# Six-axis arc welding robot

**Who needs it and why**
- Job shops that MIG-weld small steel frames and are short of welders.
- One robot serves two stations: it welds at one while the other is loaded.

**What we sell**
- A floor-standing six-axis arm on its own platform, with wire feeder, wire spool and torch fitted.
- The control cabinet and welding source already exist.

**Targets**
- 1,200 a year.
- Payload 5 kg, its centre of mass up to 150 mm in front of the tool face and 100 mm to the side.
- Reach to the wrist centre at least 1,300 mm from the slewing axis; swing at least 150° either way.
- Each axis moved alone: at least 100°/s for the three main axes and 250°/s for the wrist axes.
- The wire tip returns to a taught point within ±0.5 mm.
- With the wrist straight, the last 450 mm of the arm behind the wrist centre pass through a 160 mm round opening, hoses aside.
- Complete unit at most 400 kg; platform at most 700 × 1,400 mm.
- No axis drops when power fails, and each can be freed by hand control.
- Indoors, with weld spatter and grinding dust.

**Must fit**
- Tool face: ISO 9409-1-40-4-M6.
- Spools: BS 300 baskets with 15 kg of wire.
- Feeder: 320 × 170 × 192 mm, 7 kg, electrically live inside.
- Cabinet supply: up to 400 V for motors, 24 V for the rest.
- M16 floor anchors.

**Cost and works**
- Works cost up to €12,000, without feeder, torch and cabinet.
- We are a machine works that hobs its own gears. We cannot grind gear teeth or cut bevel teeth, and our lathes take work up to 500 mm long.

**Design reasoning**

## 1. What the arm has to hold

Full reach is 150 + 600 × sin 70° + √(720² + 120²) = 1,444 mm, from a shoulder offset of 150, a lower arm of 600, a forearm of 720 and an elbow offset of 120 mm.

The payload's centre lies 235 mm ahead of the wrist centre and 100 mm aside, so its lever is 255 mm. It puts 49 N × 0.255 m = 12.5 Nm on axes 4 and 5, and 4.9 Nm on axis 6.

I estimate 47 kg at the elbow with feeder and payload, and 19 kg for the lower arm. At 70° of lean, axis 2 carries (47 × 0.6 + 19 × 0.3) × 9.81 × sin 70° = 312 Nm.

## 2. Keep the heavy drives at the shoulder

An axis 3 motor at the elbow needs no linkage. With gears and case it weighs perhaps 25 kg, which adds 138 Nm to axis 2. I put it at the shoulder, where it turns a 180 mm crank and a rod as long as the lower arm.

The price is rod force. At 70° of fold the crank's lever shrinks to 62 mm, so the 815 Nm peak would become 13.2 kN. The rod's pins are therefore 25 mm tempered steel, and the controller limits the pull to 6 kN to spare the crank's bearing.

Two wrist motors side by side measure 160 mm across their flanges, so a 160 mm opening leaves no room for an arm round them. They stand behind the elbow and drive through two concentric shafts in a 110 mm tube.

## 3. Springs take weight off axis 2

Two springs of 7 mm wire, 6.4 N/mm each, pull from the elbow to pins 157 mm above axis 2. At full lean they give 2 × 6.4 × 136 mm × 0.156 m = 272 Nm. The worst remainder is about 120 Nm, near 40° of lean. A counterweight would do the same, but adds mass and swings behind the arm.

Without springs, axis 2 would spend 312 of its rated 453 Nm on holding still. With them, the same 3.2 Nm motor suits all three main axes, which serves the cost aim.

## 4. One gear train, used three times

Bought low-backlash reducers would be three costly outside units. The works hobs gears, so I use three spur meshes: 20:100, 18:94 and 17:98, together 150.5:1. Rated output is 3.2 × 150.5 × 0.94 = 453 Nm, and the peak is 815 Nm.

At the peak the last mesh carries the load and the 156 Nm of its sprung ring (section 5), (815 + 156) / 0.098 = 9.9 kN on a 30 mm face. That calls for case-hardened 16MnCr5. The second shaft's inner taper bearing then sees under 8 kN.

## 5. Play without a tooth grinder

Unground teeth need play to take their run-out. At full reach, the 0.08 mm in the last mesh is worth 0.08 / 98 × 1,444 = 1.18 mm. The second mesh adds 0.36 mm and the first 0.08 mm, which is too much for ±0.5 mm.

The wheels of the last two meshes are therefore split. A spring-loaded ring with the same teeth presses on the pinion's other flank. Twelve springs of 159 N at 82 mm give 156 Nm at the axis, more than the 120 Nm that axis 2 must outweigh. Only the 0.08 mm of the first mesh remains.

## 6. A slim wrist

Belts of 4.8:1, spur pairs of 2.5:1 and bought bevel pairs of 5:1 make 60:1 for axes 5 and 6. Axis 4 uses a 6:1 belt and a 10:1 spur pair.

| Axis | Static need, Nm | Rated, Nm | Limit |
|---|---|---|---|
| 1 | friction only | 453 | motor |
| 2 | 120 | 453 | motor |
| 3 | about 100 (estimate) | 453 | motor; near full fold, the crank's bearing |
| 4 | 12.5 | 24 | motor |
| 5 | 12.5 | 20 | bevel teeth |
| 6 | 4.9 | 8 | bevel teeth |

Tube and spindle in one piece would be 608 mm long, beyond the lathe. I split them: an aluminium tube, and a steel spindle with the bearing seats and a hardened seal track.

## 7. Iron where gears sit, aluminium where it moves

Gear housing, pan, covers and base are grey iron. Lower arm, rod, elbow and wrist housings are A356-T6, which keeps the mass down. The lower arm is a hollow box 96 mm wide with 8 mm walls; 815 Nm stresses its closed section to only about 10 MPa. The slotted foot and the windows still need their own sum.

## 8. Wire, cables and hoses

The feeder rides behind the elbow, where its weight offsets the forearm and its hose to the torch stays short. Laminate pads and plastic bushes insulate it. A full spool of 16 kg would add about 89 Nm to axis 2 if it rode at the elbow, so it hangs on the shoulder's near cover.

Thirteen cables lie in a free coil in the base. Its 0.97 m take 170° of swing either way. They rise through the hollow centre of axis 1. Six branch off to the main motors; the other seven pass through the lower arm and reach the wrist motors and the feeder in a hanging loop.

## 9. Foot and stops

With axes 2 and 3 both at peak, the foot sees 1.6 kNm, plus 0.27 kNm from the springs and about 0.7 kNm from the shove at shoulder height. I size it for 2.6 kNm, which is under 6 kN on each of three M16 screws.

Mild steel pins stop axes 1 and 2. They bend in an overrun and are renewed. Polyurethane buffers stop axis 3 at the rod's pivots.

Every motor has a brake that closes without power, and six buttons on the base free them one by one.

## Making

- **Large housings, arm and rod:** sand cast, with about 3 mm of stock on machined faces. In each side cover, joint face, dowel holes and bearing seats are machined in one clamping.
- **Wrist housing and tilt body:** investment cast, for their small, deep rooms.
- **Motor caps:** die cast. Three of each size per robot make 3,600 a year, enough for a die.
- **Spur gears:** hobbed thin by their growth in hardening; seats are then ground from the pitch circle.
- **Long wrist shafts:** cut from precision tube and ground bar, as they exceed the lathe.
- **Platform and brackets:** laser-cut plate and sawn box section, welded or bent.
- **Bought:** motors, bearings, seals, belts, pulleys, bevel gears, connectors, feeder and torch.

## Assembly and service

1. Weld and paint the platform, then bolt on the base.
2. Build the axis 1 train on the bench with its split wheels pinned, and close it between pan and housing. Draw the pins through two holes in the roof, then plug these.
3. Screw this unit to the base through the hatch in the deck. Lay the cables and shut the hatch.
4. Lower in the arm and crank. Slide in both side trains, fit the covers, draw the setting pins and plug their holes, then fit the motors.
5. Build the upper arm with its wrist on the bench, hang it and pin it to the rod.
6. Fit springs, feeder, spool and torch; fill with oil and calibrate.

The wrist is exchanged as a unit. The tension of the belts of axes 5 and 6 is checked through two plugged windows.

## Check

- **Payload 5 kg:** met on torque at every axis, by the table.
- **Reach and swing:** met, 1,444 mm and 170° either way. The 340° serve both stations, so the cell's fence needs an interlocked screen at each to guard the loader; the model shows neither.
- **Speed:** met, 120 and 280°/s for single axes. In combined moves, motors 3, 5 and 6 also turn with other axes, so the controller must slow them.
- **±0.5 mm at the wire tip:** to be tested. The wrist's gears are not sprung. At the tip, axis 4 leaves 0.08 / 68 × 555 mm = 0.65 mm and axis 5, square to it, (0.04 / 20 / 5 + 0.01 / 37.5) × 555 mm = 0.37 mm. With the main axes I estimate ±0.44 mm, belts left out. Their give must be worked out before release; if it exceeds the last 0.06 mm, axis 4's wheel must be split too.
- **160 mm opening:** met behind the wrist centre, where the arm needs only 145 mm. On a mount 50 mm shorter, the torch's tail would reach 48 mm behind the wrist centre and stand up to 148 mm off the axis; now it ends 50 - 48 = 2 mm in front. The price is a tenth more lever at the tip, which the estimate above includes. Torch and sensor measure 151 + 36 = 187 mm across, so the torch must come off its mount while the arm enters a closed opening. The buyer has yet to be asked about that.
- **Mass:** met by estimate, 332 kg, or 347 kg with a full spool. Two M12 lifting eyes bear 2 × 240 kg.
- **Platform:** met, 618 × 1,260 mm over its lifting eyes.
- **Power failure:** to be tested. Every motor has a brake. The static load on it is 0.8 Nm on the main axes and 0.21 Nm at the wrist, but 312 / 150.5 = 2.1 Nm on axis 2 if both springs break. The brakes are therefore ordered to hold the motors' full 3.2 and 0.45 Nm.
- **Hand release:** met, with 24 V from the cabinet or from the button station's own inlet.
- **Spatter and dust:** to be tested. The gears run in closed cases, but the balancing springs and the plain bearings that they hang from stand open. Spring sleeves and sealed bearings must be added; the model lacks them.
- **Tool face, spool, feeder, supply and anchors:** met, with four M6 on a 40 mm circle, a 50 mm hub for the 50.5 mm bore, room for 320 × 170 × 192 mm, 400 V motors and 24 V brakes, and four 22 mm holes.
- **Cost at 1,200 a year:** not costed. Own gears, one motor and train for three axes, and the springs serve it. Quotes and machine hours must still be added up, against €12,000 and the works' capacity.
- **Other weak spots:** unground teeth cost quiet running and path accuracy. Contact stress in the last mesh comes near the limit of case-hardened steel at peak torque, so its pitting life must be calculated before release. At peak torque and full fold, the rod's overhung pull would put 13.2 × 91.5 / 50 = 24 kN on the crank's bearing in the arm's foot, about twice its static rating, and at full rise a lever of 180 × cos 65° = 76 mm would still give 20 kN. The controller therefore limits the rod's pull to 6 kN, which is 11 kN on the bearing, nearly its whole static rating. The brake isn't so limited: at full fold its 3.2 × 150.5 = 482 Nm could put 7.8 kN on the rod and 14 kN on the bearing, so a stronger bearing is needed. The controller's limit leaves axis 3 with 6 × 62 = 372 Nm at full fold and 6 × 76 = 456 Nm at full rise, well over its static need of about 100 Nm.

design.py (build123d, millimetres) builds the pieces and their assembly, and ends with product, the parts list, where each made piece names the folder of its shop programs. Its other words: bodies: what moves as one, the first standing still; joins: how the copies of a body hold; joints: a tree, each at 0 in the pose drawn; loops: pins that close a linkage; couples: gears, screws, belts and cables; followers: pushed along until they touch; springs: their two ends; cables: drawn only; order: each copy with the way it comes from, and how far; show: about six seconds of the product at work; stands: false if it is held, hung or bolted down; mounted: what a wall, door or bench holds; yearly: how many are made in a year; spec: the ratings, loads, sizes and flows of such a product; drives: what moves each axis; tools: tool points with their payload; tolerances: datums, sizes and fits that matter, by piece. Part 1 of 6:

FILE: design.py
import functools
import math
from collections import defaultdict, namedtuple
from contextlib import contextmanager

from build123d import *

X, Y, Z = Vector(1, 0, 0), Vector(0, 1, 0), Vector(0, 0, 1)

# A turned shape along z from start: steps of (diameter, up to z), or (diameter, diameter, up to z) for a cone.
Round = namedtuple("Round", "start outside inside edge", defaults=((), 0.5))
# Like holes: their mouths, the way into the metal, and steps of (kind, diameter, depth), the widest first.
Holes = namedtuple("Holes", "mouths way steps")
Teeth = namedtuple("Teeth", "module count start end thin")  # thin: its share of the backlash
Scissor = namedtuple("Scissor", "wheel pinion end hub springs radius")  # end: of the ring's teeth; radius: of the circle of springs
SnapRing = namedtuple("SnapRing", "groove slot thickness width room grams")  # slot: the groove's width; room: the recess that it is spread in
Key = namedtuple("Key", "width height length sunk")
Bearing = namedtuple("Bearing", "bore outside width grams kind inset", defaults=("deep groove ball bearing", 0))  # inset: of the outer ring's faces
Pulley = namedtuple("Pulley", "count key bore flange")  # flange: 1 at its far end, -1 at z = 0
Cleat = namedtuple("Cleat", "bore half foot screw")  # foot: from the bore's axis to the face that it is screwed on by
Sheet = namedtuple("Sheet", "thickness radius k bends", defaults=(0, 0, ()))
Motor = namedtuple("Motor", "body pilot shaft screw screw_circle flange box cap_at cap_height cap_screws sockets slide")

PITCH = {2.5: 0.45, 3: 0.5, 4: 0.7, 5: 0.8, 6: 1, 8: 1.25, 10: 1.5, 12: 1.75, 14: 1.5, 16: 2}
OIL_THREAD, PLUG_SEAT = 14, 2  # fine pitch, as DIN 908 asks; depth of the spot face
CLEAR = {3: 3.4, 4: 4.5, 5: 5.5, 6: 6.6, 8: 9, 10: 11, 12: 13.5, 16: 17.5}
COUNTERBORE = {4: 8, 5: 10, 6: 11, 8: 15, 10: 18, 16: 26}
# Each axis has a reference for its turn counter: two notched plates on axis 1, a hole for a 6 mm gauge pin through both links
# on axes 2 and 3, and a dimple on each side of the joint on axes 4 to 6; holes and dimples are in line at zero
SYNC_PIN, SYNC_MARK = 6, [("drill", 2, 1)]


def polar(radius, angle, about=(0, 0)):
    return about[0] + radius * math.cos(math.radians(angle)), about[1] + radius * math.sin(math.radians(angle))


def circle_of(count, diameter, first=0):
    return [polar(diameter / 2, first + 360 * k / count) for k in range(count)]


def bearing_of(point):
    return math.degrees(math.atan2(point[1], point[0]))


def corner(radius, other, distance, side):
    """The point at radius from the origin and at distance from other, to that side of it."""
    far = math.hypot(*other)
    return polar(radius, bearing_of(other) + side * math.degrees(math.acos((radius**2 + far**2 - distance**2) / (2 * radius * far))))


def band_normal(a, b):
    """The outward direction of a band that runs counter-clockwise from one circle (x, y, radius) to the next."""
    return bearing_of((b[0] - a[0], b[1] - a[1])) - math.degrees(math.acos((a[2] - b[2]) / math.dist(a[:2], b[:2])))


def tip(teeth):
    return teeth.module * (teeth.count + 2)


def centres(pinion, wheel):
    return pinion.module * (pinion.count + wheel.count) / 2


def tapped(size, depth):
    return [("tap", size, depth), ("drill", round(size - PITCH[size] + 0.01, 1), depth + 2.5 * PITCH[size])]


def cleared(size, depth, sunk=0):
    return [("sink", COUNTERBORE[size], sunk)] * bool(sunk) + [("drill", CLEAR[size], depth)]


def reamed(size, depth):
    return [("ream", size, depth), ("drill", size - (0.2 if size <= 13 else 0.5), depth + 1)]


def clamping(depth, diameter=6.6):
    """A hole for a screw that holds a casting on the mill, its head under the joint face."""
    return [("drill", 13, 6.5), ("drill", diameter, depth)]


def on_z(points, z):
    return [(a, b, z) for a, b in points]


def on_y(points, y, about=(0, 0)):
    return [(about[0] + a, y, about[1] + b) for a, b in points]


def on_x(points, x, z=0):
    return [(x, a, z + b) for a, b in points]


def bend_allowance(sheet):
    return math.pi / 2 * (sheet.radius + sheet.k * sheet.thickness)


# ---------------------------------------------------------------- axes and pose
SHOULDER = (-150, 475)  # axis 2, from axis 1 and the base's underside
LOWER_ARM, ELBOW_OFFSET, FOREARM, HAND, CRANK_THROW = 600, 120, 720, 85, 180
SWING, LEAN, RISE, BEND = 90, 14, 52, 90  # axis 1 from the base's front, lower arm back, forearm up, wrist down
STOCK = 3  # machining stock on sand castings
EDGE_BREAK = 0.5  # on the cut edges that a hand meets, where the piece is too large to tumble

# ---------------------------------------------------------------- standard parts
SEALED = "deep groove ball bearing with two lip seals (2RS)"
BEARINGS = {
    "608": Bearing(8, 22, 7, 12), "6000": Bearing(10, 26, 8, 19), "6001": Bearing(12, 28, 8, 22), "6901": Bearing(12, 24, 6, 11),
    "6802": Bearing(15, 24, 5, 7), "6202": Bearing(15, 35, 11, 45), "6008": Bearing(40, 68, 15, 190, SEALED),
    "61807": Bearing(35, 47, 7, 29, SEALED), "61815": Bearing(75, 95, 10, 150, SEALED), "61816": Bearing(80, 100, 10, 155),
    "61818": Bearing(90, 115, 13, 280), "32004": Bearing(20, 42, 15, 98, "tapered roller bearing"),
    "7202": Bearing(15, 35, 11, 45, "angular contact ball bearing"), "71904": Bearing(20, 37, 9, 36, "angular contact ball bearing"),
    "GE12": Bearing(12, 22, 10, 17, "spherical plain bearing", 1.5), "GE25": Bearing(25, 42, 20, 120, "sealed PTFE-lined spherical plain bearing", 2),
}
STOCKED_BEARINGS = ("608", "6000", "6001", "6901", "6802", "6202")
SEALS = {11: (17, 4), 17: (25, 4), 25: (37, 5), 30: (37, 4), 60: (72, 8), 90: (110, 8), 110: (130, 8), 155: (174, 12)}  # shaft: outside, width
KEYS = {2: Key(2, 2, 8, 1.2), 3: Key(3, 3, 8, 1.8), 4: Key(4, 4, 8, 2.5), 5: Key(5, 5, 10, 3), 6: Key(6, 6, 16, 3.5), 8: Key(8, 7, 18, 4)}  # DIN 6885 A
SNAP_RINGS = {45: SnapRing(44, 1.6, 1.5, 2.3, 56, 4), 100: SnapRing(98.6, 2.7, 2.5, 3.4, 114, 21)}  # series WR, for shafts
SEAT_PRESS, KEY_PRESS, SEAL_PRESS, LIP_PRESS = 0.02, 0.02, 0.3, 0.8  # interference of N7 bearing seats, P9 key seats, a seal's rim and its lip
SHIM = 0.5  # chosen at assembly, to set the bearings of a shaft or the mesh of a bevel gear
# Where two pins only locate a joint, the scatter of their distance is taken up: in the main gear cases one of them is a diamond pin,
# and in the small joints one dowel stands in a slot
PIN_SLOT = 1  # longer than it is wide
DIAMOND_PRESS, DIAMOND_PLAY = 0.02, 0.02  # of its p6 shank and over its f7 lands, in H7 holes
SHIMS = {14: 10, 16: 12, 20: 12, 21: 15, 24: 17, 42: 30, 68: 55, 95: 89}  # outside: bore


def tight(name):
    """The bore that a bearing's outer ring is pressed into; a small ring bears half the interference."""
    outside = BEARINGS[name].outside
    return outside - (SEAT_PRESS if outside > 30 else SEAT_PRESS / 2)


# ---------------------------------------------------------------- platform
DECK, PLATFORM_WIDTH = 50, 610
PLATFORM_Y = (-450, 810)
RAIL_WIDTH, RAIL_HEIGHT, RAIL_WALL, RAIL_CORNER = 50, 70, 4, 6
RAIL_X, DECK_WIDTH = (PLATFORM_WIDTH - RAIL_WIDTH) / 2, PLATFORM_WIDTH - 2 * RAIL_WIDTH
DECK_Y, DECK_PLATE = (PLATFORM_Y[0] + RAIL_WIDTH, 290), Sheet(25)
TREAD_DEPTH, TREAD = 210, Sheet(5)
TREAD_HOLE, TREAD_HOLES = 9, [(side * x, y) for x in (160, RAIL_X) for side in (-1, 1) for y in (25, TREAD_DEPTH - 25)]
EYE_Y, DECK_HATCH, ANCHOR_HOLE = 228, 170, 22
HATCH_COVER, HATCH_SHEET, HATCH_SCREWS = 210, Sheet(3), circle_of(6, 192)  # under the deck
GASKET, GASKET_FITTED = Sheet(2), 1.6  # under the hatch cover and the connector plate
ANCHORS = [(side * x, y) for side in (-1, 1) for x, y in ((225, -370), (150, 262))]  # for M16 floor anchors
ANCHOR_FOOT = 50  # at each anchor the deck stands on a ring of its own plate
EYE_BOSS = Round(0, [(34, 24)], edge=1)
EYE_BOSS_THREAD = Holes([(0, 0, 24)], -Z, tapped(12, 28))

# ---------------------------------------------------------------- main gear trains, alike on axes 1 to 3
# Along each shaft, 0 is the gear chamber's floor.
CHAMBER, COVER_JOINT, COVER_FACE, MOTOR_SEAT, COVER_BOSS = 60, 42, 70, 78, 81
# No machine here grinds teeth, so all spur gears run as quenched. They are hobbed thin by their growth, their seats are ground from the
# pitch circle, and the play of 0.1, 0.1 and 0.08 between the solid teeth takes a wheel that is 0.1 out of round
MOTOR_TEETH, FIRST_WHEEL_TEETH = Teeth(1.25, 20, 3, 23, 0.05), Teeth(1.25, 100, 4, 16, 0.05)
FIRST_TEETH, SECOND_WHEEL_TEETH = Teeth(1.5, 18, 38, 58, 0.05), Teeth(1.5, 94, 41, 52, 0.05)
SECOND_TEETH, OUTPUT_TEETH = Teeth(2, 17, 1, 40, 0.04), Teeth(2, 98, 2, 32, 0.04)
# The last two meshes run without backlash, as their wheels are split. A scissor ring with the same teeth turns on the wheel's hub, under a snap ring.
# Springs lie half in the wheel and half in the ring, and twist the two until they bear on opposite flanks of the pinion
SECOND_SCISSOR, OUTPUT_SCISSOR = Scissor(SECOND_WHEEL_TEETH, FIRST_TEETH, 58, 45, 3, 56), Scissor(OUTPUT_TEETH, SECOND_TEETH, 39, 100, 12, 82)
SCISSOR_FIT, SCISSOR_GAP, CLIP_LEVEL = 0.05, 0.1, 2.5  # the ring's play on the hub; from the wheel's face to the ring, and to the snap ring's groove
SCISSOR_WIRE, SCISSOR_OUTER, SCISSOR_COILS, SCISSOR_FREE, SCISSOR_FITTED = 1.6, 8, 8, 25, 20
POCKET_LENGTH, POCKET_WIDTH, POCKET_DEPTH, POCKET_CORNER, POCKET_FILLET = SCISSOR_FREE + 0.5, 12, SCISSOR_OUTER / 2 + 0.1, 2, 0.5
SETTING_PIN, SETTING_INSET = 6, 13  # a pin through ring and wheel, inside the springs, holds their teeth in line until the case is shut
# A ring that is let go would push the second shaft off its one seated bearing. So the setting pins are drawn from the shut case,
# each through a hole over its circle, which then takes a flush taper plug, DIN 906 M10x1
ACCESS_THREAD, ACCESS_PITCH, ACCESS_PLUG = 10, 1, 8
SIDE_ACCESS, DRUM_ACCESS = (15, 75), (195, 45)  # the holes' angles about the main axis and about the second shaft
MAIN_RATIO = FIRST_WHEEL_TEETH.count / MOTOR_TEETH.count * SECOND_WHEEL_TEETH.count / FIRST_TEETH.count * OUTPUT_TEETH.count / SECOND_TEETH.count
MOTOR_PINION = Round(3, [(tip(MOTOR_TEETH), 23)], [(11, 23)])
FIRST_SHAFT = Round(-11, [(15.01, 0), (20.04, 22), (22, 38), (tip(FIRST_TEETH), 58), (20, CHAMBER), (15.01, 71)])
FIRST_WHEEL = Round(4, [(tip(FIRST_WHEEL_TEETH), 16), (40, 22)], [(20, 22)])
SECOND_SHAFT = Round(-15, [(20.01, 0), (26, 1), (tip(SECOND_TEETH), SECOND_TEETH.end), (25.04, CHAMBER), (20.01, 75)])
SECOND_WHEEL = Round(SECOND_TEETH.end, [(44, SECOND_WHEEL_TEETH.start), (tip(SECOND_WHEEL_TEETH), SECOND_WHEEL_TEETH.end),
                                        (SECOND_SCISSOR.hub - SCISSOR_FIT, SECOND_SCISSOR.end)], [(25, SECOND_SCISSOR.end)])
FIRST_KEY, SECOND_KEY = (6, 20, 12), (8, 25, 49.5)  # key, shaft diameter, middle
OUTPUT_FACE, OUTPUT_HUB_END = -27, 39.5
OUTPUT_RIM = [(tip(OUTPUT_TEETH), OUTPUT_TEETH.end), (OUTPUT_SCISSOR.hub - SCISSOR_FIT, OUTPUT_HUB_END)]  # the teeth, and the hub for the ring
OUTPUT_WHEEL = Round(-31, [(39.98, OUTPUT_FACE), (90.01, 0), (97, 2), *OUTPUT_RIM, (46, CHAMBER), (39.995, 75)], edge=0.8)
OUTPUT_SCREWS, OUTPUT_SCREW_SEAT = circle_of(8, 68, 22.5), 23
OUTPUT_DOWELS, OUTPUT_DOWEL_SUNK = circle_of(2, 68, 90), 12
OUTPUT_DOWEL_POSITION = 0.01  # both dowels are round, as they carry torque, so their holes in the wheel are jig-ground within this zone
OUTPUT_HOLES = Holes(on_z(OUTPUT_SCREWS, OUTPUT_HUB_END), -Z, cleared(10, OUTPUT_HUB_END - OUTPUT_FACE + 2, OUTPUT_HUB_END - OUTPUT_SCREW_SEAT))
OUTPUT_DOWEL_HOLES = Holes(on_z(OUTPUT_DOWELS, OUTPUT_FACE), Z, reamed(10, OUTPUT_DOWEL_SUNK))
# Shaft centres: from axis 2 in x and z, and from axis 1 in x and y.
SIDE_MOTOR = (162, -158)
SIDE_FIRST = corner(176, SIDE_MOTOR, centres(MOTOR_TEETH, FIRST_WHEEL_TEETH), 1)
SIDE_SECOND = corner(centres(SECOND_TEETH, OUTPUT_TEETH), SIDE_FIRST, centres(FIRST_TEETH, SECOND_WHEEL_TEETH), -1)
DRUM_MOTOR = (178, -77)  # beside the plane in which the rod swings
DRUM_FIRST = corner(195, DRUM_MOTOR, centres(MOTOR_TEETH, FIRST_WHEEL_TEETH), 1)
DRUM_SECOND = corner(centres(SECOND_TEETH, OUTPUT_TEETH), DRUM_FIRST, centres(FIRST_TEETH, SECOND_WHEEL_TEETH), 1)


def play_angle(scissor, teeth):
    """The play of a split wheel's solid teeth, as a turn of the wheel or of its pinion."""
    return math.degrees((scissor.wheel.thin + scissor.pinion.thin) / (teeth.module * teeth.count / 2))


def ring_teeth(scissor):
    return scissor.wheel._replace(start=scissor.wheel.end + SCISSOR_GAP, end=scissor.end)


def ring_round(scissor):
    """A scissor ring, with the recess that its snap ring lies in."""
    teeth = ring_teeth(scissor)
    return Round(teeth.start, [(tip(teeth), teeth.end)], [(scissor.hub, scissor.wheel.end + CLIP_LEVEL), (SNAP_RINGS[scissor.hub].room, teeth.end)])


def clip_groove(scissor):
    clip, start = SNAP_RINGS[scissor.hub], scissor.wheel.end + CLIP_LEVEL
    return Round(start, [(scissor.hub + 1, start + clip.slot)], [(clip.groove, start + clip.slot)], 0)


def setting_holes(scissor, in_ring=False):
    """One lies midway between two springs, where the next wheel leaves it open. The ring has another opposite, to wind and to clamp it by."""
    count, level = (2, scissor.end) if in_ring else (1, scissor.wheel.end)
    angle = 360 * (scissor.springs // 2 + 0.5) / scissor.springs
    return Holes(on_z(circle_of(count, 2 * (scissor.radius - SETTING_INSET), angle), level), -Z, reamed(SETTING_PIN, 12))


def access_spots(angles, second):
    return [polar(scissor.radius - SETTING_INSET, angle, about) for scissor, angle, about in zip((OUTPUT_SCISSOR, SECOND_SCISSOR), angles, ((0, 0), second))]


def access_holes(spots, floor=0):
    """Through the wall over the gear chamber."""
    return Holes(on_z(spots, floor + COVER_FACE + 2), -Z, [("tap", ACCESS_THREAD, 15), ("drill", ACCESS_THREAD - ACCESS_PITCH, 18)])


# ---------------------------------------------------------------- motors: z = 0 is the flange, x points to the connection box
MAIN_MOTOR = Motor(104, 70, 11, 6, 126, 10, [(0, 0, 56), (85, -22, 14), (85, 22, 14)], 122, 18, [(-34, 35), (-34, -35), (91, 0)], [(78, -13), (78, 13)], 0)
WRIST_MOTOR = Motor(66, 40, 8, 4, 77, 8, [(0, 0, 34), (50, -15, 10), (50, 15, 10)], 181, 18, [(-19.5, 19.5), (-19.5, -19.5), (53, 0)], [(46, -11), (46, 11)], 2)
MAIN_MOTOR_KEY, WRIST_MOTOR_KEY = (4, MAIN_MOTOR.shaft), (2, WRIST_MOTOR.shaft)
MOTOR_SCREW_ANGLES = (65, 115, 245, 295)
SIDE_MOTOR_TURN, DRUM_MOTOR_TURN, CAP_WALL = -38, -90, 2.5
# A power socket and a resolver socket stand under each connection box. They differ in size and keys, so neither takes the other's plug
BOX_DEPTH, SOCKET_LENGTH, SOCKET_KEY, PLUG_LENGTH = 14, 8, 8, 22  # the keys reach to that radius
SOCKETS = {"Motor plug": (14, (1,)), "Resolver plug": (11, (-1, 1))}  # diameter, and the sides that have a key
O_RING, O_RING_GROOVE = 2, (75.4, 1.5)  # under the flange of each main motor: cord; diameter and depth
BRAKE_AT = {"Main": 34, "Wrist": 41}  # under the cap
MAIN_TORQUE, WRIST_TORQUE = 3.2, 0.45  # rated N m


def motor_screws(motor, about=(0, 0), turn=0):
    return [polar(motor.screw_circle / 2, turn + angle, about) for angle in MOTOR_SCREW_ANGLES]


def motor_flange(motor):
    """The circles of its outline: the body and four ears, which leave room for the slots."""
    ears = [(x + math.copysign(motor.slide, x), y, 1.25 * motor.screw) for x, y in motor_screws(motor)]
    return [(1, 0, motor.body / 2), *ears[:2], (-1, 0, motor.body / 2), *ears[2:]]


# ---------------------------------------------------------------- base, z from its underside
BASE_RADIUS, BASE_LENGTH, BASE_RIM, BASE_WALL, BASE_CEILING = 225, 620, 105, 8, 114
SLEW_SEAT, SLEW = 134, Bearing(115, 240, 28, 6800, "crossed roller bearing")
SLEW_SPIGOT = SLEW.bore - 0.03
SLEW_INNER_HOLES, SLEW_OUTER_SCREWS = circle_of(12, 139), circle_of(12, 217, bearing_of(DRUM_SECOND) + 15)
SLEW_DOWELS, SLEW_DOWEL_SUNK = SLEW_INNER_HOLES[::6], 12  # they clock the fixed gear, the inner ring and the base to each other
SLEW_INNER_SCREWS = [spot for spot in SLEW_INNER_HOLES if spot not in SLEW_DOWELS]
BASE_BOLTS, BASE_BOLT_SEAT, BASE_EYES = circle_of(3, 396, 90), 82, [(-199, -20), (199, -20)]
GUIDED_BOLTS, GUIDE_SLEEVE, GUIDE_SUNK = BASE_BOLTS[1:], (17, 22, 12), 5  # two sleeves locate the base on the deck
BOX_HALF, BOX_TOP, BOX_SLOPE, TROUGH_FLOOR = 124, (-192, 138), 20, 62
STOP_PIN, STOP_HOLE, STOP_SLEEVE = (16, 40), 15.97, (15.6, 24, 18)  # a mild pin in a polyurethane sleeve, which bends in an overrun and is then renewed
# A lug under the gear pan meets a mild pin in the base. In an overrun the pin bends, at about 10 kN, and is then renewed
STOP_RADIUS, STOP_SEAT, STOP_TOP, STOP_SUNK, STOP_LUG_HALF = 165, 104, 159, 38, 14
SWING_STOP = Round(STOP_SEAT - STOP_SUNK, [(19.95, STOP_TOP - STOP_SLEEVE[2]), (STOP_PIN[0], STOP_TOP)], edge=0.8)
PANEL = Plane(origin=(0, *polar(82, 270 - BOX_SLOPE, BOX_TOP)), x_dir=X, z_dir=(0, *polar(1, 180 - BOX_SLOPE)))
PANEL_SHEET, PANEL_SIZE, PANEL_WINDOW = Sheet(3), (228, -44, 72), (194, 68)
PANEL_SCREWS = [(x, y) for x in (-107, 107) for y in (-30, 62)]
# The board's connector is screwed and has 12 poles; the feeder's is a larger bayonet with 14. Neither mates with the other, or fits its hole.
SIGNAL_SOCKET, FEEDER_SOCKET, POWER_SOCKET, BATTERY_AT = (-74, 8), (-36, 8), (62, 0), (-2, 0)
POWER_SCREWS = [(POWER_SOCKET[0] + x, y) for x in (-27, 27) for y in (-24, 24)]
BOARD_SIZE, BOARD_AT, BOARD_STAND = (116, 62, 1.6), (-36, 0), 55
BOARD_SCREWS = [(x, y) for x in (-53, 53) for y in (-26, 26)]
BATTERY_SCREWS = [(0, -29), (0, 29)]
# The notches of the two plates meet with axis 1 at 90 degrees.
SYNC_SHEET, SYNC_SCREWS, SYNC_LENGTH, BASE_SYNC = Sheet(2), [(-6, 0), (6, 0)], 48, (-33, -185)
EARTH_STUD = (18, 0)  # its seat is left bare of paint
RELEASE_AT, RELEASE_SCREWS, RELEASE_GLAND, TRAY_FLOOR = (-16, -370), [(-81, 0), (81, 0)], (-53, -21), 12  # the brake release station
RELEASE_BUTTONS = [(22 * k - 55, 0) for k in range(6)]
# The harness: a cleat holds it in the base, a grommet and a cleat on the turret, and a third cleat in the lower arm
LEADS, FEEDER_LEAD = {"Main": (10, 4.5), "Wrist": (8, 4.5)}, 11  # to a motor and to its resolver
CABLE_HOLE, GROMMET_PRESS, GROMMET_TOP, GROMMET_HEIGHT = 56, 3, 282, 14
CLEAT_HALF, CLEAT_FOOT, CLEAT_SCREWS, TURRET_CLEAT = 17, 24, [(0, -10), (0, 10)], (65, -36, 388)
COIL_RADIUS, COIL_LEVEL, COIL_START, COIL_END = 146, 27, -15, 210  # the free coil in the base starts at the cleat
CLEAT_SIZES, BASE_CLEAT_SIZES = Cleat(27, CLEAT_HALF, CLEAT_FOOT, 5), Cleat(32, 21, TROUGH_FLOOR - BASE_WALL - COIL_LEVEL, 6)
BASE_CLEAT = Plane((*polar(COIL_RADIUS, COIL_START), COIL_LEVEL), x_dir=polar(1, COIL_START), z_dir=polar(1, COIL_START + 90))
HARNESS_PAD, HARNESS_SCREWS = 265, [(TURRET_CLEAT[0] + x, -9) for x in (-8, 8)]
HARNESS_SHEET = Sheet(4, 4, 0.38)
HARNESS_SHEET = HARNESS_SHEET._replace(bends=(CLEAT_FOOT - TURRET_CLEAT[1] - HARNESS_SHEET.radius,))


def cable_spot(axis, lead):
    """Where a motor's cable rises through the grommet."""
    return polar(19, {2: 10, 1: 73, 3: 136, 5: 197, 6: 254, 4: 311}[axis] + 30 * lead)


BASE_TOP_HOLES = [
    Holes([(0, 0, SLEW_SEAT + 4)], -Z, [("pocket", CABLE_HOLE, 26)]),
    Holes(on_z(SLEW_INNER_SCREWS, SLEW_SEAT), -Z, cleared(8, 22)),
    Holes(on_z(BASE_BOLTS, BASE_RIM), -Z, cleared(16, BASE_RIM + 1, BASE_RIM - BASE_BOLT_SEAT)),
    Holes(on_z(BASE_EYES, BASE_RIM), -Z, [("sink", 26, 2), *tapped(8, 20)]),
    Holes(on_z(SLEW_DOWELS, SLEW_SEAT), -Z, reamed(8, 11)),
]
BASE_SMALL_HOLES = [
    Holes([(BASE_SYNC[0] + x, BASE_SYNC[1], BOX_TOP[1]) for x, _ in SYNC_SCREWS], -Z, tapped(4, 10)),
    Holes([(0, STOP_RADIUS, STOP_SEAT)], -Z, [("drill", 20, STOP_SUNK)]),
    Holes([(RELEASE_AT[0] + x, RELEASE_AT[1], TRAY_FLOOR) for x, _ in RELEASE_SCREWS], -Z, tapped(5, TRAY_FLOOR + 2)),
]
BASE_GUIDE_HOLES = Holes(on_z(GUIDED_BOLTS, 0), Z, [("bore", GUIDE_SLEEVE[1], GUIDE_SLEEVE[2] - GUIDE_SUNK + 1)])
# The hollow of the base holds the electrics, and is shut: each hole in its roof takes a sealing screw. Those in the trough first hold it on the mill.
BASE_CLAMPS = Holes(on_z([polar(146, a) for a in (27, 111, 143, 195)], TROUGH_FLOOR), -Z, tapped(8, BASE_WALL + 3))
TUNNEL_HOLE = Holes([(-62, -98, BASE_RIM)], -Z, tapped(8, BASE_WALL + 3))
BASE_CLEAT_HOLES = Holes([tuple(BASE_CLEAT.from_local_coords((x, COIL_LEVEL - TROUGH_FLOOR, z))) for x, z in CLEAT_SCREWS], -Z, cleared(6, BASE_WALL + 2))
TRAY_DRAINS = Holes([(x, -340, 0) for x in (-80, 80)], Z, clamping(13))
BASE_SPOT_FACES = Holes(on_z(SLEW_INNER_SCREWS, BASE_CEILING), Z, [("sink", 15, 1)])
BASE_PANEL_HOLES = Holes([tuple(PANEL.from_local_coords(p)) for p in PANEL_SCREWS], -PANEL.z_dir, tapped(5, 11))

# ---------------------------------------------------------------- gear pan, gear housing and side covers
PAN_SEAT = SLEW_SEAT + SLEW.width
PAN_TOP = PAN_SEAT + 22  # the floor of the axis 1 chamber
DRUM_SIDE, PAN_SKIRT, SKIRT_RADIUS, PAN_LUG = 138, 22, 129, 18
# Two nipples in the pan's skirt stand over the grease holes of the slewing ring, which lie between its screws
SLEW_NIPPLES = [Plane((*polar(SKIRT_RADIUS - 0.7, angle), SLEW_SEAT + SLEW.width / 2), x_dir=Z, z_dir=polar(1, angle))
                for angle in (bearing_of(DRUM_SECOND) + 90, bearing_of(DRUM_SECOND) + 270)]
SLEW_NIPPLE_HOLES = [Holes([tuple(nipple.origin)], -nipple.z_dir, tapped(6, 11)) for nipple in SLEW_NIPPLES]
DRUM = [(0, 0, 150), (-57, -118, 20), (215, -103, 35), (*DRUM_FIRST, 90), (192, 31, 88), (110, 58, 80), (-57, 118, 20)]
DRUM_SCREWS = [(-128, 52), (-128, -52), (-60, -125), (86, -126), (231, -119), (269, -31), (262, 62), (130, 123), (-60, 125)]
DRUM_DOWELS, DRUM_SYNC, DRAIN = [(-138, 0), (210, 106)], (BASE_SYNC[0], 191), (130, -90)
CASE_INNER, CASE_FLOOR, CASE_WALL, SCREW_BOSS = 74, 98, 10, 20  # the first two from the middle plane
CASE = [(0, 0, 128), (110, -180, 50), (*SIDE_MOTOR, 74), (*SIDE_FIRST, 88)]
CASE_SCREWS = [*(polar(116, a) for a in (78, 130, 182, 234)), (48, -181), (108, -217), (231, -80), (150, 22)]
CASE_DOWELS, FILLER = [(-10, -137), (200, -22)], (-66, 52)
JACKING = [(64, -193), polar(116, 52)]  # two threads in each cover break its sealed joint
BREATHER = (0, 90)  # the three gearboxes share one filling of oil, which is vented through the far cover
SPRING_ANCHOR, SPRING_LUG, SPRING_Y = 157, 90, 103
LUG_TOP = SHOULDER[1] + SPRING_ANCHOR + 16
# The robot is lifted by two M12 eye bolts on the gear cases, from a spreader, with the lower arm 30 degrees back and the forearm 35 down.
# They then stand 120 above its centre of gravity, and bear 2 x 240 kg at their slant. The eyes of base and platform lift only those, bare
LIFT_SLANT, LIFT_ALONG, LIFT_Y, LIFT_PAD, LIFT_PROUD = band_normal(CASE[-1], CASE[0]), 36, 120, 34, 6
LIFT_SPOT = polar(LIFT_ALONG, LIFT_SLANT - 90, polar(CASE[0][2] + LIFT_PROUD, LIFT_SLANT))
LIFT_SEATS = [Plane(on_y([LIFT_SPOT], side * LIFT_Y, SHOULDER)[0], x_dir=X.rotate(Axis.Y, 90 - LIFT_SLANT), z_dir=X.rotate(Axis.Y, -LIFT_SLANT))
              for side in (-1, 1)]
SHOULDER_STOPS = [polar(96, -90 + way * 85) for way in (-1, 1)]
SHOULDER_SYNC, ELBOW_SYNC = (-12, 136), (-30, -40)  # from axes 2 and 3
SPOOL_PADS = [(4, 70), (52, 58), (46, -32)]
# The fixed gear
FIXED_GEAR = Round(-26, [(114.98, -22), (155, 2), *OUTPUT_RIM], [(60, 16), (78, 86, OUTPUT_HUB_END)], 0.8)
FIXED_GEAR_HOLES = [Holes(on_z(SLEW_INNER_SCREWS, -22), Z, tapped(8, 17)), Holes(on_z(SLEW_DOWELS, -22), Z, reamed(8, SLEW_DOWEL_SUNK))]
CENTRE_SLEEVE = Round(-24, [(60.05, 16), (64, 20), (60, 82)], [(52, 82)], 0.8)


def seat(name, sliding=False, spare=0):
    """A blind seat for a bearing, with a relief under its inner ring. sliding: the outer ring is a push fit; spare: depth for a shim, or end play."""
    bearing = BEARINGS[name]
    return [("bore", bearing.outside if sliding else tight(name), bearing.width + spare),
            ("pocket", bearing.outside - (6 if bearing.outside > 30 else 4), bearing.width + spare + 1)]


PAN_TOP_HOLES = [
    Holes([(0, 0, PAN_TOP)], -Z, [("bore", *SEALS[155]), ("pocket", 168, 20)]),
    Holes(on_z([DRUM_SECOND], PAN_TOP), -Z, seat("32004", sliding=True)),
    Holes(on_z([DRUM_FIRST], PAN_TOP), -Z, seat("6202", sliding=True)),
    Holes(on_z(DRUM_DOWELS, PAN_TOP), -Z, reamed(8, 10)),
]
PAN_UNDER_HOLES = [
    Holes([(0, 0, PAN_SEAT - PAN_SKIRT)], Z, [("bore", SLEW.outside + 0.16, PAN_SKIRT), ("pocket", 184, PAN_SKIRT + 3)]),
    Holes(on_z(SLEW_OUTER_SCREWS, PAN_SEAT), Z, tapped(8, 14)),
    Holes(on_z(DRUM_SCREWS, PAN_SEAT), Z, cleared(8, 23, 9)),
    Holes(on_z([DRAIN], PAN_SEAT), Z, [("pocket", 28, PLUG_SEAT), *tapped(OIL_THREAD, 26)]),
]
PAN_CLAMPS = Holes(on_z(DRUM_SCREWS[1::2], PAN_TOP), -Z, clamping(23, CLEAR[8]))
# These holes hold the housing on the mill. Each runs in a boss of its own, which the pan or a boss of the cover seals off from the oil
DRUM_CLAMPS, CASE_CLAMPS = [(-135, -27), (-135, 27), (172, 114), (270, 22)], [polar(116, 104), polar(116, 208), (176, 1)]
HOUSING_CLAMPS = Holes(on_z(DRUM_CLAMPS, PAN_TOP), Z, clamping(74))
SIDE_CLAMPS = {side: Holes(on_y(CASE_CLAMPS, side * (CASE_FLOOR + COVER_JOINT), SHOULDER), Y * -side, clamping(67)) for side in (-1, 1)}
HOUSING_UNDER_HOLES = [
    Holes(on_z([DRUM_SECOND], PAN_TOP + CHAMBER), Z, seat("32004", sliding=True, spare=SHIM)),
    Holes(on_z([DRUM_FIRST], PAN_TOP + CHAMBER), Z, seat("6202", sliding=True, spare=0.3)),
    Holes([(0, 0, PAN_TOP + CHAMBER)], Z, [("bore", SEALS[60][0], GROMMET_TOP + 1 - PAN_TOP - CHAMBER)]),
    Holes(on_z([DRUM_MOTOR], PAN_TOP + CHAMBER), Z, [("bore", MAIN_MOTOR.pilot, 22)]),
    Holes(on_z(DRUM_DOWELS, PAN_TOP), Z, reamed(8, 11)),
]
HOUSING_SMALL_HOLES = [
    Holes(on_z(DRUM_SCREWS, PAN_TOP), Z, tapped(8, 16)),
    Holes([(-5, side * 108, PAN_TOP + CHAMBER) for side in (-1, 1)], Z, [("drill", 12, 18)]),  # oil channels
    Holes(on_y(SHOULDER_STOPS, -CASE_INNER - 2 * CASE_WALL, SHOULDER), Y, [("ream", STOP_HOLE, 21), ("drill", 15.5, 22)]),
    Holes([(DRUM_SYNC[0] + x, -DRUM_SIDE, DRUM_SYNC[1]) for x, _ in SYNC_SCREWS], Y, tapped(4, 6)),
    Holes(on_y([SHOULDER_SYNC], SPRING_LUG + 2, SHOULDER), -Y, [("drill", SYNC_PIN, 19)]),
    Holes(on_z(HARNESS_SCREWS, HARNESS_PAD), -Z, tapped(6, 11)),
    Holes([tuple(lift.origin) for lift in LIFT_SEATS], -LIFT_SEATS[0].z_dir, [("tap", 12, 23), ("drill", 10.3, 26)]),
]
SPRING_PIN_HOLES = [Holes(on_y([(0, SPRING_ANCHOR)], side * SPRING_LUG, SHOULDER), Y * -side, tapped(12, 20)) for side in (-1, 1)]
DRUM_ACCESS_HOLES = access_holes(access_spots(DRUM_ACCESS, DRUM_SECOND), PAN_TOP)
HOUSING_TOP_HOLES = [
    Holes(on_z([DRUM_MOTOR], PAN_TOP + MOTOR_SEAT + 2), -Z, [("pocket", 146, 2), ("pocket", O_RING_GROOVE[0], 2 + O_RING_GROOVE[1])]),
    Holes(on_z(motor_screws(MAIN_MOTOR, DRUM_MOTOR, DRUM_MOTOR_TURN), PAN_TOP + MOTOR_SEAT), -Z, tapped(6, 12)),
]


def housing_side_holes(side):
    floor, joint, way = side * CASE_FLOOR, side * (CASE_FLOOR + COVER_JOINT), Y * -side
    return [
        Holes(on_y([(0, 0)], floor, SHOULDER), way, [("bore", BEARINGS["61818"].outside, BEARINGS["61818"].width), ("bore", SEALS[90][0], 25)]),
        Holes(on_y([SIDE_SECOND], floor, SHOULDER), way, seat("32004", sliding=True)),
        Holes(on_y([SIDE_FIRST], floor, SHOULDER), way, seat("6202", sliding=True)),
        Holes(on_y(CASE_DOWELS, joint, SHOULDER), way, reamed(8, 10)),
        Holes(on_y(CASE_SCREWS, joint, SHOULDER), way, tapped(8, 16)),
        Holes(on_y([(0, SPRING_ANCHOR)], side * (SPRING_LUG + 2), SHOULDER), way, [("sink", 26, 2)]),
    ]


# A side cover lies with z along the shafts; hand is 1 for the near one and -1 for the far one.
def handed(points, hand):
    return [(x, hand * y) for x, y in points]


def oil_ports(hand):
    return [FILLER] + [BREATHER] * (hand < 0)


def cover_clamps(hand):
    return Holes(on_z(handed(CASE_SCREWS[1::2], hand), COVER_JOINT), Z, clamping(29, CLEAR[8]))


def jacking_threads(hand):
    return Holes(on_z(handed(JACKING, hand), COVER_JOINT), Z, tapped(6, COVER_FACE - COVER_JOINT + 2))


def cover_access(hand):
    return handed(access_spots(SIDE_ACCESS, SIDE_SECOND), hand)


def cover_inner_holes(hand):
    return [
        Holes([(0, 0, CHAMBER)], Z, seat("6008", sliding=True, spare=SHIM)),
        Holes(on_z(handed([SIDE_SECOND], hand), CHAMBER), Z, seat("32004", sliding=True, spare=SHIM)),
        Holes(on_z(handed([SIDE_FIRST], hand), CHAMBER), Z, seat("6202", sliding=True, spare=0.3)),
        Holes(on_z(handed([SIDE_MOTOR], hand), CHAMBER), Z, [("bore", MAIN_MOTOR.pilot, 20.5)]),
        Holes(on_z(handed(CASE_DOWELS, hand), COVER_JOINT), Z, reamed(8, 11)),
    ]


def cover_outer_holes(hand):
    holes = [
        Holes(on_z(handed([SIDE_MOTOR], hand), MOTOR_SEAT + 2), -Z, [("pocket", 150, 2), ("pocket", O_RING_GROOVE[0], 2 + O_RING_GROOVE[1])]),
        Holes(on_z(handed(CASE_SCREWS, hand), COVER_FACE), -Z, cleared(8, 29, 15)),
        Holes(on_z(handed(motor_screws(MAIN_MOTOR, SIDE_MOTOR, SIDE_MOTOR_TURN), hand), MOTOR_SEAT), -Z, tapped(6, 12)),
        Holes(on_z(handed(oil_ports(hand), hand), COVER_FACE + 3), -Z, [("sink", 22, PLUG_SEAT), *tapped(OIL_THREAD, 17)]),
    ]
    return holes + [Holes(on_z(SPOOL_PADS, COVER_BOSS + 1), -Z, tapped(8, 14))] * (hand > 0)


# ---------------------------------------------------------------- lower arm, crank, rod and springs; z along the arm, x to the rear
ARM_HALF, ARM_BACK, ARM_WALL, HUB_RADIUS = 48, 33, 8, 82
HUB_FACE = CASE_FLOOR + OUTPUT_FACE
ARM_SIDE = [(ARM_BACK, 0, 20), (ARM_BACK, 632, 31), (-25, 632, 32), (-80, 480, 150), (-66, 0, 20)]  # x, z, corner radius
ARM_ROOM = [(25, 10, 12), (25, 566, 12), (-41, 566, 12), (-72, 479, 140), (-58, 10, 12)]
ARM_WINDOW, ARM_WINDOW_HALF = (506, 562), 21
# The harness keeps to the near side of the rod, so the slot in the foot and the rear window reach further that way
FOOT_SLOT, REAR_WINDOW = {-1: 44, 1: 24}, {-1: ARM_HALF - ARM_WALL, 1: ARM_WINDOW_HALF}
ARM_CLEAT = (-19, CLEAT_FOOT + ARM_WALL - ARM_HALF, 296)
STRAP_SCREW, LUG_FRONT = (-42, 488), -112
# Just past each end of axis 3 a pivot of the rod meets a buffer, which stands on a rib across the arm
ELBOW_BUFFERS = {"Rise buffer": ((28, 30, 436), 30, 30), "Fold buffer": ((12, 0, 169), 40, 20)}  # seat, diameter, height
STUB_PILOT = 25  # both stub shafts sit in one through bore, and a stud draws their collars against the arm
STRAP = Sheet(2, 12, 0.5)
STRAP_LEG, STRAP_WIDTH = 38, 18
STRAP = STRAP._replace(bends=(STRAP_LEG, STRAP_LEG + bend_allowance(STRAP) + 2 * (ARM_HALF - STRAP.radius)))
ARM_NEAR_HOLES = [
    Holes([(0, -HUB_FACE, 0)], Y, [("bore", 40, 5)]),
    Holes(on_y(OUTPUT_SCREWS, -HUB_FACE), Y, [("tap", 10, 22), ("drill", 8.5, 29)]),
    Holes(on_y(OUTPUT_DOWELS, -HUB_FACE), Y, reamed(10, 13)),
    Holes([(0, -ARM_HALF, LOWER_ARM)], Y, [("pocket", 37, 1), ("bore", STUB_PILOT, 2 * ARM_HALF)]),
]
ARM_FAR_HOLES = [
    Holes([(0, ARM_HALF + 1, 0)], -Y, seat("6008")),
    Holes([(0, ARM_HALF, LOWER_ARM)], -Y, [("pocket", 37, 1)]),
]
ARM_SMALL_HOLES = [
    *(Holes(on_y([STRAP_SCREW], side * ARM_HALF), Y * -side, tapped(6, 11)) for side in (-1, 1)),
    Holes(on_y([(-100, -10), (-100, 22)], -20), Y, [("drill", 8, 41)]),  # for the calibration tool
    Holes(on_y([SHOULDER_SYNC, (ELBOW_SYNC[0], LOWER_ARM + ELBOW_SYNC[1])], ARM_HALF), -Y, [("drill", SYNC_PIN, 16)]),
    Holes(on_y(CLEAT_SCREWS, -ARM_HALF, ARM_CLEAT[::2]), Y, cleared(5, ARM_WALL + 1)),
    Holes([(LUG_FRONT, 0, 6)], X, tapped(8, 14)),
]
BUFFER_HOLES = [Holes([(ARM_BACK, y, z)], -X, [("pocket", diameter + 6, ARM_BACK - x), *tapped(8, ARM_BACK - x + 16)])
                for (x, y, z), diameter, _ in ELBOW_BUFFERS.values()]
CRANK_INNER, CRANK_BOSS = 52, 16  # the crank
CRANK_OUTER_HOLES = [
    Holes([(0, HUB_FACE, 0)], -Y, [("bore", 40, 5)]),
    Holes(on_y(OUTPUT_SCREWS, HUB_FACE), -Y, tapped(10, 23)),
    Holes(on_y(OUTPUT_DOWELS, HUB_FACE), -Y, reamed(10, 13)),
]
CRANK_PIN_HOLE = Holes([(CRANK_THROW, CRANK_BOSS, 0)], Y, reamed(25, 36))
CRANK_SPIGOT = Round(34, [(39.99, 49), (48, CRANK_INNER)])  # it floats in the arm's bearing, as the output wheels locate both links
ROD_BEARING = BEARINGS["GE25"].width / 2
CRANK_PIN = Round(0.2 - ROD_BEARING, [(25.01, ROD_BEARING), (30, CRANK_BOSS), (25.04, 50)])
CRANK_PIN_THREAD = Holes([(0, 0, CRANK_PIN.start)], Z, tapped(10, 20))
ROD_HALF, ROD_EYE, ROD_BELLY, ROD_NECK = 12, 28, 20, 13
ROD_FLUTES, FLUTE_WIDTH, FLUTE_DEPTH = [(145, 295), (412, 535)], 12, 3
LINER_SCREWS = [(0, 378), (0, 396)]
# Each bearing lies between a shoulder and a circlip; its seat is a grade tighter than in iron, as light metal asks
EYE_HALF, EYE_SHOULDER = ROD_HALF + 2, ROD_BEARING - BEARINGS["GE25"].inset
CIRCLIP, CIRCLIP_GROOVE = (36.5, 44.5, 1.75), 1.85  # bore, outside and thickness as fitted; the groove's width
ROD_HOLES = Holes([(0, -EYE_HALF, z) for z in (0, LOWER_ARM)], Y, [("bore", BEARINGS["GE25"].outside - 1.5 * SEAT_PRESS, EYE_HALF + EYE_SHOULDER)])
ROD_SMALL_HOLES = Holes(on_y([(0, 120), *LINER_SCREWS], -ROD_HALF), Y, [("tap", 5, 11), ("drill", 4.2, 2 * ROD_HALF + 1)])
EAR_INNER, EAR_OUTER, EAR_BOSS = 51, 64, 73
# The tail pin is pressed into the near ear up to its head; its screw clamps the bearing through the spacer, which slides in the far ear.
TAIL_BORE = 30
TAIL_PIN = Round(-EAR_OUTER, [(24.99, ROD_BEARING), (29.5, EAR_INNER), (TAIL_BORE + 0.04, EAR_OUTER - 2), (35, EAR_OUTER + 1)])
TAIL_PIN_THREAD = Holes([(0, 0, TAIL_PIN.start)], Z, tapped(12, 25))
ROD_SPACER = Round(ROD_BEARING, [(TAIL_BORE - 0.02, EAR_OUTER + 1)], [(25, EAR_OUTER + 1)])
STUB_SHAFT = Round(3, [(STUB_PILOT - 0.02, ARM_HALF - 1), (35, 50.5), (30, 55.5), (20.01, 70), (20, 78.5), (17, 98), (12, 107.8), (7.8, 110.5), (10, 121)])
STUB_THREADS = [(20, 70, 78.5, 1), (10, 110.5, 121, 1.5)]  # size, from, to, pitch

STUB_STUD_THREAD = Holes([(0, 0, STUB_SHAFT.start)], Z, tapped(12, 26))
STUB_FLATS = (14, 85, 95)  # across, from, to
ELBOW_CAP = Round(71, [(56.06, EAR_BOSS), (68, 80), (68, 50, 83.5)], [(50, 77.5), (22, 79.5), (SEALS[17][0], 83.5)])
# A spring pin is screwed into its lug with 35 N m; its collar takes the bending, and the lug is not spread
SPRING_PIN = Round(CASE_INNER, [(12, 87.2), (9.4, SPRING_LUG), (24, 96), (14.95, 110.2), (7.8, 112.9), (10, 125)])
SPRING_PIN_THREADS, SPRING_PIN_FLATS = [(12, CASE_INNER, 87.2, 1.75), (10, 112.9, 125, 1.5)], (21, SPRING_LUG, 96)
SPRING_ROLLER = Round(-6.9, [(30, -4), (22, 4), (30, 6.9)], [(15, 6.9)])
SPRING_WIRE, SPRING_OUTER, SPRING_COILS, SPRING_FREE = 7, 50, 48, 423
# A hanger hangs from the elbow along its z; the spring's loop lies in its slot, round a dowel.
HANGER = Round(-16, [(16, 29, -8), (29, 24), (29, 50, 47), (50, 56)])
HANGER_CHEEK, HANGER_SLOT, HANGER_DOWEL = 6, (8, 17), (8, 29)  # half thickness; width and floor; diameter and level
HANGER_EYE = Holes([(HANGER_CHEEK, 0, 0)], -X, [("bore", BEARINGS["GE12"].outside - SEAT_PRESS, 2 * HANGER_CHEEK + 1)])
HANGER_HOLE = Holes([(21, 0, HANGER_DOWEL[1])], -X, [("sink", 10, 6), *reamed(HANGER_DOWEL[0], 42)])
SPRING_ENDS = (-SPRING_ROLLER.outside[1][0] / 2 - SPRING_WIRE / 2, HANGER_DOWEL[1] - HANGER_DOWEL[0] / 2 - SPRING_WIRE / 2)  # inward from each pin
SPRING_FITTED = round(math.dist(polar(LOWER_ARM, 90 - LEAN), (0, SPRING_ANCHOR)) - sum(SPRING_ENDS), 2)

# ---------------------------------------------------------------- upper arm: x from the elbow to the rear; spots are y and z from the tube's axis
COLLAR, COLLAR_RADIUS, BARREL_RADIUS, TUBE_END = (-166, -142), 70, 65, -168
GEAR_CASE_FRONT, MOTOR_4_SEAT, GEAR_CASE_FLOOR, GEAR_CASE_JOINT, MOTOR_PLATE = 10, 14, 25, 82, Sheet(10)
EAR_WEB = [(-117, 96, 0), (-99, 47, 3), (-87, 47, 3), (-105, 96, 0)]  # ties the ears together under the barrel
EAR_RIB, EAR_RIB_HEIGHT = [(58, -2, 10), (148, 0, 7)], 3  # along each ear to the tail
REAR_BEARING = 13
SPINDLE_END = REAR_BEARING + BEARINGS["61815"].width
EAR_SIDE = [(-128, 118, 10), (-92, 18, 80), (-34, -62, 50), (100, -56, 120), (208, -26, 26), (208, 28, 26), (62, 32, 8), (62, 118, 10)]
ROLL_TEETH, ROLL_WHEEL_TEETH = Teeth(0.8, 17, 26, 38, 0.03), Teeth(0.8, 170, 27, 37, 0.05)
# Belts and pulleys have the 3MGT profile.
BELT_PITCH, BELT_WIDTH, BELT_BACK, CORD_HEIGHT, GROOVE_RADIUS, GROOVE_DEPTH, GROOVE_MOUTH = 3, 6, 1.3, 0.38, 0.87, 1.17, 2.3
SMALL_PULLEY, LARGE_PULLEY, PULLEY_LENGTH, PULLEY_FLANGE = 20, {4: 120, 5: 96, 6: 96}, 10, 1.5  # 6.4 teeth in mesh on a small one
BELT_LENGTH, BELT_CENTRES = {4: 420, 5: 330, 6: 330}, {4: 92.4, 5: 68.1, 6: 68.1}
BELT_PLANE = {4: 45, 5: 57, 6: 69}
ROLL_SPOT = polar(centres(ROLL_TEETH, ROLL_WHEEL_TEETH), 30)
MOTOR_SPOT = {4: polar(BELT_CENTRES[4], -54, ROLL_SPOT), 5: polar(BELT_CENTRES[5], 213), 6: polar(BELT_CENTRES[6], 135)}
MOTOR_TURN = {4: -90, 5: 180, 6: 0}
MOTOR_HOLE = WRIST_MOTOR.pilot + 2 * WRIST_MOTOR.slide + 1  # a motor slides in the slots of its flange to take its belt and to tension it
GEAR_CASE = [(0, -5, 80), (*MOTOR_SPOT[4], 46), (*ROLL_SPOT, 70), (0, 30, 80), (*MOTOR_SPOT[6], 46), (*MOTOR_SPOT[5], 46)]
GEAR_CASE_SCREWS, GEAR_CASE_DOWELS = [(74, -77), (155, -53), (148, 1), (3, 102), (-83, 66), (-91, 8), (-92, -54)], [(-95, -27), (136, -72)]
# The gears of axis 4 run in grease in a room of their own, shut off from the belts by a lid with two shaft seals
ROLL_ROOM, LID_SEAT, LID = [(0, 0, 71.5), (*ROLL_SPOT, 14)], 39, Sheet(5)
LID_SCREWS, LID_DOWELS = [polar(21, 30, ROLL_SPOT), *(polar(78.5, a) for a in (105, 165, 232, 308))], [polar(77, a) for a in (159, 314)]
LID_OUTLINE = [circle for screw in LID_SCREWS for circle in ((*screw, 7), (0, 0, 76))]
LID_SEAT_HOLES = [
    Holes(on_x(LID_SCREWS, LID_SEAT, ELBOW_OFFSET), -X, tapped(4, 10)),
    Holes(on_x(LID_DOWELS, LID_SEAT, ELBOW_OFFSET), -X, [("ream", 4, 7), ("drill", 3.9, 8)]),
]
LID_HOLES = [
    Holes([(0, 0, LID.thickness)], -Z, [("bore", SEALS[30][0], 5.5)]),
    Holes(on_z([ROLL_SPOT], LID.thickness), -Z, [("bore", SEALS[11][0], 5.5)]),
    Holes(on_z(LID_DOWELS, LID.thickness), -Z, reamed(4, 6)),
    Holes(on_z(LID_SCREWS, LID.thickness), -Z, [("countersink", 9.1, 2.3), ("drill", 4.5, 6)]),
]
ROLL_NIPPLE = polar(73, 45)
ROLL_NIPPLE_HOLE = Holes(on_x([ROLL_NIPPLE], GEAR_CASE_FLOOR, ELBOW_OFFSET), -X, tapped(6, 17))
# Through two plugged windows the belts of axes 5 and 6 are hooked over their motor pulleys, and their tension is measured
BELT_WINDOW, BELT_WINDOW_AT = 25, 64


def belt_window(a, b, along):
    """On the flat wall between two circles of the gear case, with z outward."""
    normal = band_normal(a, b)
    y, z = polar(along, normal + 90, polar(a[2], normal, a))
    return Plane((BELT_WINDOW_AT, y, ELBOW_OFFSET + z), x_dir=X, z_dir=(0, *polar(1, normal)))


BELT_WINDOWS = [belt_window(GEAR_CASE[3], GEAR_CASE[4], 17), belt_window(GEAR_CASE[5], GEAR_CASE[0], 27)]
BELT_WINDOW_HOLES = [Holes([tuple(window.origin)], -window.z_dir, [("drill", BELT_WINDOW, 9)]) for window in BELT_WINDOWS]
# A pointer on the collar stands over a dimple in the tube.
POINTER, POINTER_ANGLE, POINTER_SCREWS, POINTER_TIP = Sheet(2), 120, (-155, -148), -180
POINTER_PLANE = Plane((0, *polar(COLLAR_RADIUS, POINTER_ANGLE, (0, ELBOW_OFFSET))), x_dir=X, z_dir=(0, *polar(1, POINTER_ANGLE)))
POINTER_HOLES = Holes([tuple(POINTER_PLANE.origin + X * x) for x in POINTER_SCREWS], -POINTER_PLANE.z_dir, tapped(3, 8))
BRACKET_BOSSES, BRACKET_FACE, MOTOR_4_STEP = (-124, -4), -104, 75
STAY_SCREWS = [(20, 62), (38, 62)]
ELBOW_FRONT_HOLES = [Holes([(COLLAR[0], 0, ELBOW_OFFSET)], X,
                           [("bore", SEALS[110][0], SEALS[110][1]), ("pocket", 114, 38), ("bore", tight("61816"), 48), ("pocket", 94, 58)])]
ELBOW_REAR_HOLES = [
    Holes([(GEAR_CASE_FLOOR, 0, ELBOW_OFFSET)], -X, [("bore", tight("61815"), GEAR_CASE_FLOOR - REAR_BEARING + SHIM), ("pocket", 90, 22)]),
    Holes(on_x([ROLL_SPOT], GEAR_CASE_FLOOR, ELBOW_OFFSET), -X, seat("608", sliding=True)),
    Holes(on_x([MOTOR_SPOT[4]], GEAR_CASE_FLOOR, ELBOW_OFFSET), -X, [("pocket", MOTOR_HOLE, 15)]),
    Holes(on_x(GEAR_CASE_DOWELS, GEAR_CASE_JOINT, ELBOW_OFFSET), -X, reamed(6, 8)),
]
GEAR_CASE_THREADS = Holes(on_x(GEAR_CASE_SCREWS, GEAR_CASE_JOINT, ELBOW_OFFSET), -X, tapped(5, 13))
MOTOR_4_HOLES = Holes(on_x(motor_screws(WRIST_MOTOR, MOTOR_SPOT[4], MOTOR_TURN[4]), MOTOR_4_SEAT, ELBOW_OFFSET), X, tapped(4, 13))
TAIL_HOLE = Holes([(CRANK_THROW, -EAR_OUTER, 0)], Y, [("sink", 36, 2), ("bore", TAIL_BORE, 2 * EAR_OUTER + 1)])
# These hold the casting on the mill
EAR_CLAMPS = [Holes(on_y([(-62, 20), (CRANK_THROW, 0)], side * EAR_OUTER), Y * -side, cleared(6, 14)) for side in (-1, 1)]
BRACKET_HOLES = Holes([(x, BRACKET_FACE, ELBOW_OFFSET) for x in BRACKET_BOSSES], Y, tapped(8, 18))
ELBOW_SMALL_HOLES = [ROLL_NIPPLE_HOLE, *BELT_WINDOW_HOLES, POINTER_HOLES, Holes(on_y([ELBOW_SYNC], EAR_OUTER), -Y, [("drill", SYNC_PIN, 14)])]


def ear_holes(side):
    return Holes([(0, side * (EAR_BOSS + 2), 0)], Y * -side, [("pocket", 72, 2), ("bore", 56, 4), ("bore", tight("32004"), 19), ("bore", SEALS[30][0], 25)])


PLATE_INNER_HOLES = [
    Holes(on_z([(0, 0), ROLL_SPOT], 0), Z, seat("608", sliding=True, spare=0.2)),
    Holes(on_z([MOTOR_SPOT[5], MOTOR_SPOT[6]], 0), Z, [("pocket", MOTOR_HOLE, 10.5)]),
    Holes(on_z(GEAR_CASE_DOWELS, 0), Z, reamed(6, 5)),
    Holes(on_z(GEAR_CASE_SCREWS, 0), Z, cleared(5, 11)),
    Holes(on_z([p for n in (5, 6) for p in motor_screws(WRIST_MOTOR, MOTOR_SPOT[n], MOTOR_TURN[n])], 0), Z, tapped(4, 12)),
    Holes(on_z(STAY_SCREWS, 0), Z, tapped(5, 12)),
]
WRIST_JOINT, TUBE_DIAMETER, TUBE_BORE = 135, 110, 80
TUBE_FRONT = WRIST_JOINT - FOREARM
# Tube and spindle are two pieces, each within the lathe's length
ARM_TUBE = Round(TUBE_FRONT, [(TUBE_DIAMETER, TUBE_END)], [(84, TUBE_FRONT + 10), (TUBE_BORE, TUBE_END - 5), (84, TUBE_END)], 0.8)
WRIST_SCREWS, WRIST_DOWELS, TUBE_SCREWS = [polar(47.5, a) for a in (63, 117, 243, 297)], [(0, 48), (0, -48)], circle_of(6, 96)
TUBE_HOLES = [
    Holes(on_z(WRIST_SCREWS, TUBE_FRONT), Z, tapped(6, 15)),
    Holes(on_z(WRIST_DOWELS, TUBE_FRONT), Z, [("ream", 6, 6), ("drill", 5.9, 7)]),
    Holes(on_z(TUBE_SCREWS, TUBE_END), -Z, tapped(6, 16)),
    Holes(on_z([polar(TUBE_DIAMETER / 2, POINTER_ANGLE)], POINTER_TIP - 2), -Vector(polar(1, POINTER_ANGLE)), SYNC_MARK),
]
# The spindle, the long shafts
SEAL_TRACK = TUBE_END + 12  # up to here the rim of its flange is hardened and ground for the lip seal
# The roll wheel is screwed down on the spindle's end. A shim under the rear bearing's outer ring sets the pair to between 0 and 0.02 of
# end play; it is chosen by gauging from the spindle's shoulder to the housing's, before that bearing goes in.
SPINDLE = Round(TUBE_END - 4, [(83.97, TUBE_END), (TUBE_DIAMETER, SEAL_TRACK), (85, -128), (80.01, -118), (79.6, REAR_BEARING), (75.01, SPINDLE_END)],
                [(50, 18), (52, SPINDLE_END)])
ROLL_SCREWS = circle_of(6, 63)
SPINDLE_HOLES = [Holes(on_z(TUBE_SCREWS, TUBE_END), Z, cleared(6, 12.5)), Holes(on_z(ROLL_SCREWS, SPINDLE_END), -Z, tapped(5, 11))]
ROLL_WHEEL = Round(19, [(51.97, SPINDLE_END), (80, 27), (tip(ROLL_WHEEL_TEETH), 37), (30, 44)], [(21, 39), (tight("6802"), 44)])
ROLL_WHEEL_HOLES = Holes(on_z(ROLL_SCREWS, 37), -Z, cleared(5, 15, 6))
ROLL_SHAFT = Round(18, [(8.005, 25), (10.5, 26), (tip(ROLL_TEETH), 38), (11, BELT_PLANE[4]), (9.98, 55), (9, GEAR_CASE_JOINT),
                        (7.995, GEAR_CASE_JOINT + 7)], edge=0.3)
ROLL_KEY, PULLEY_PLAY = (3, 10, 50), 0.02  # the large pulleys are pushed on by hand over their keys, with retaining compound
# The two pulleys of a belt carry their flanges on opposite sides.
MOTOR_PULLEY = Pulley(SMALL_PULLEY, WRIST_MOTOR_KEY, WRIST_MOTOR.shaft, 1)
ROLL_PULLEY = Pulley(LARGE_PULLEY[4], ROLL_KEY, ROLL_KEY[1], 1)


def pulley_rim(count):
    return round(count * BELT_PITCH / math.pi - 2 * CORD_HEIGHT, 2)


def pulley_round(pulley):
    rim = pulley_rim(pulley.count)
    steps = [(rim, PULLEY_LENGTH - PULLEY_FLANGE), (round(rim + 4), PULLEY_LENGTH)] if pulley.flange > 0 else [(round(rim + 4), PULLEY_FLANGE),
        (rim, PULLEY_LENGTH)]
    return Round(0, steps, [(pulley.bore, PULLEY_LENGTH)], 0.3)


GUIDE_DISC = Round(TUBE_FRONT + 2, [(84.06, TUBE_FRONT + 10)], [(tight("6802"), TUBE_FRONT + 7), (21, TUBE_FRONT + 10)])
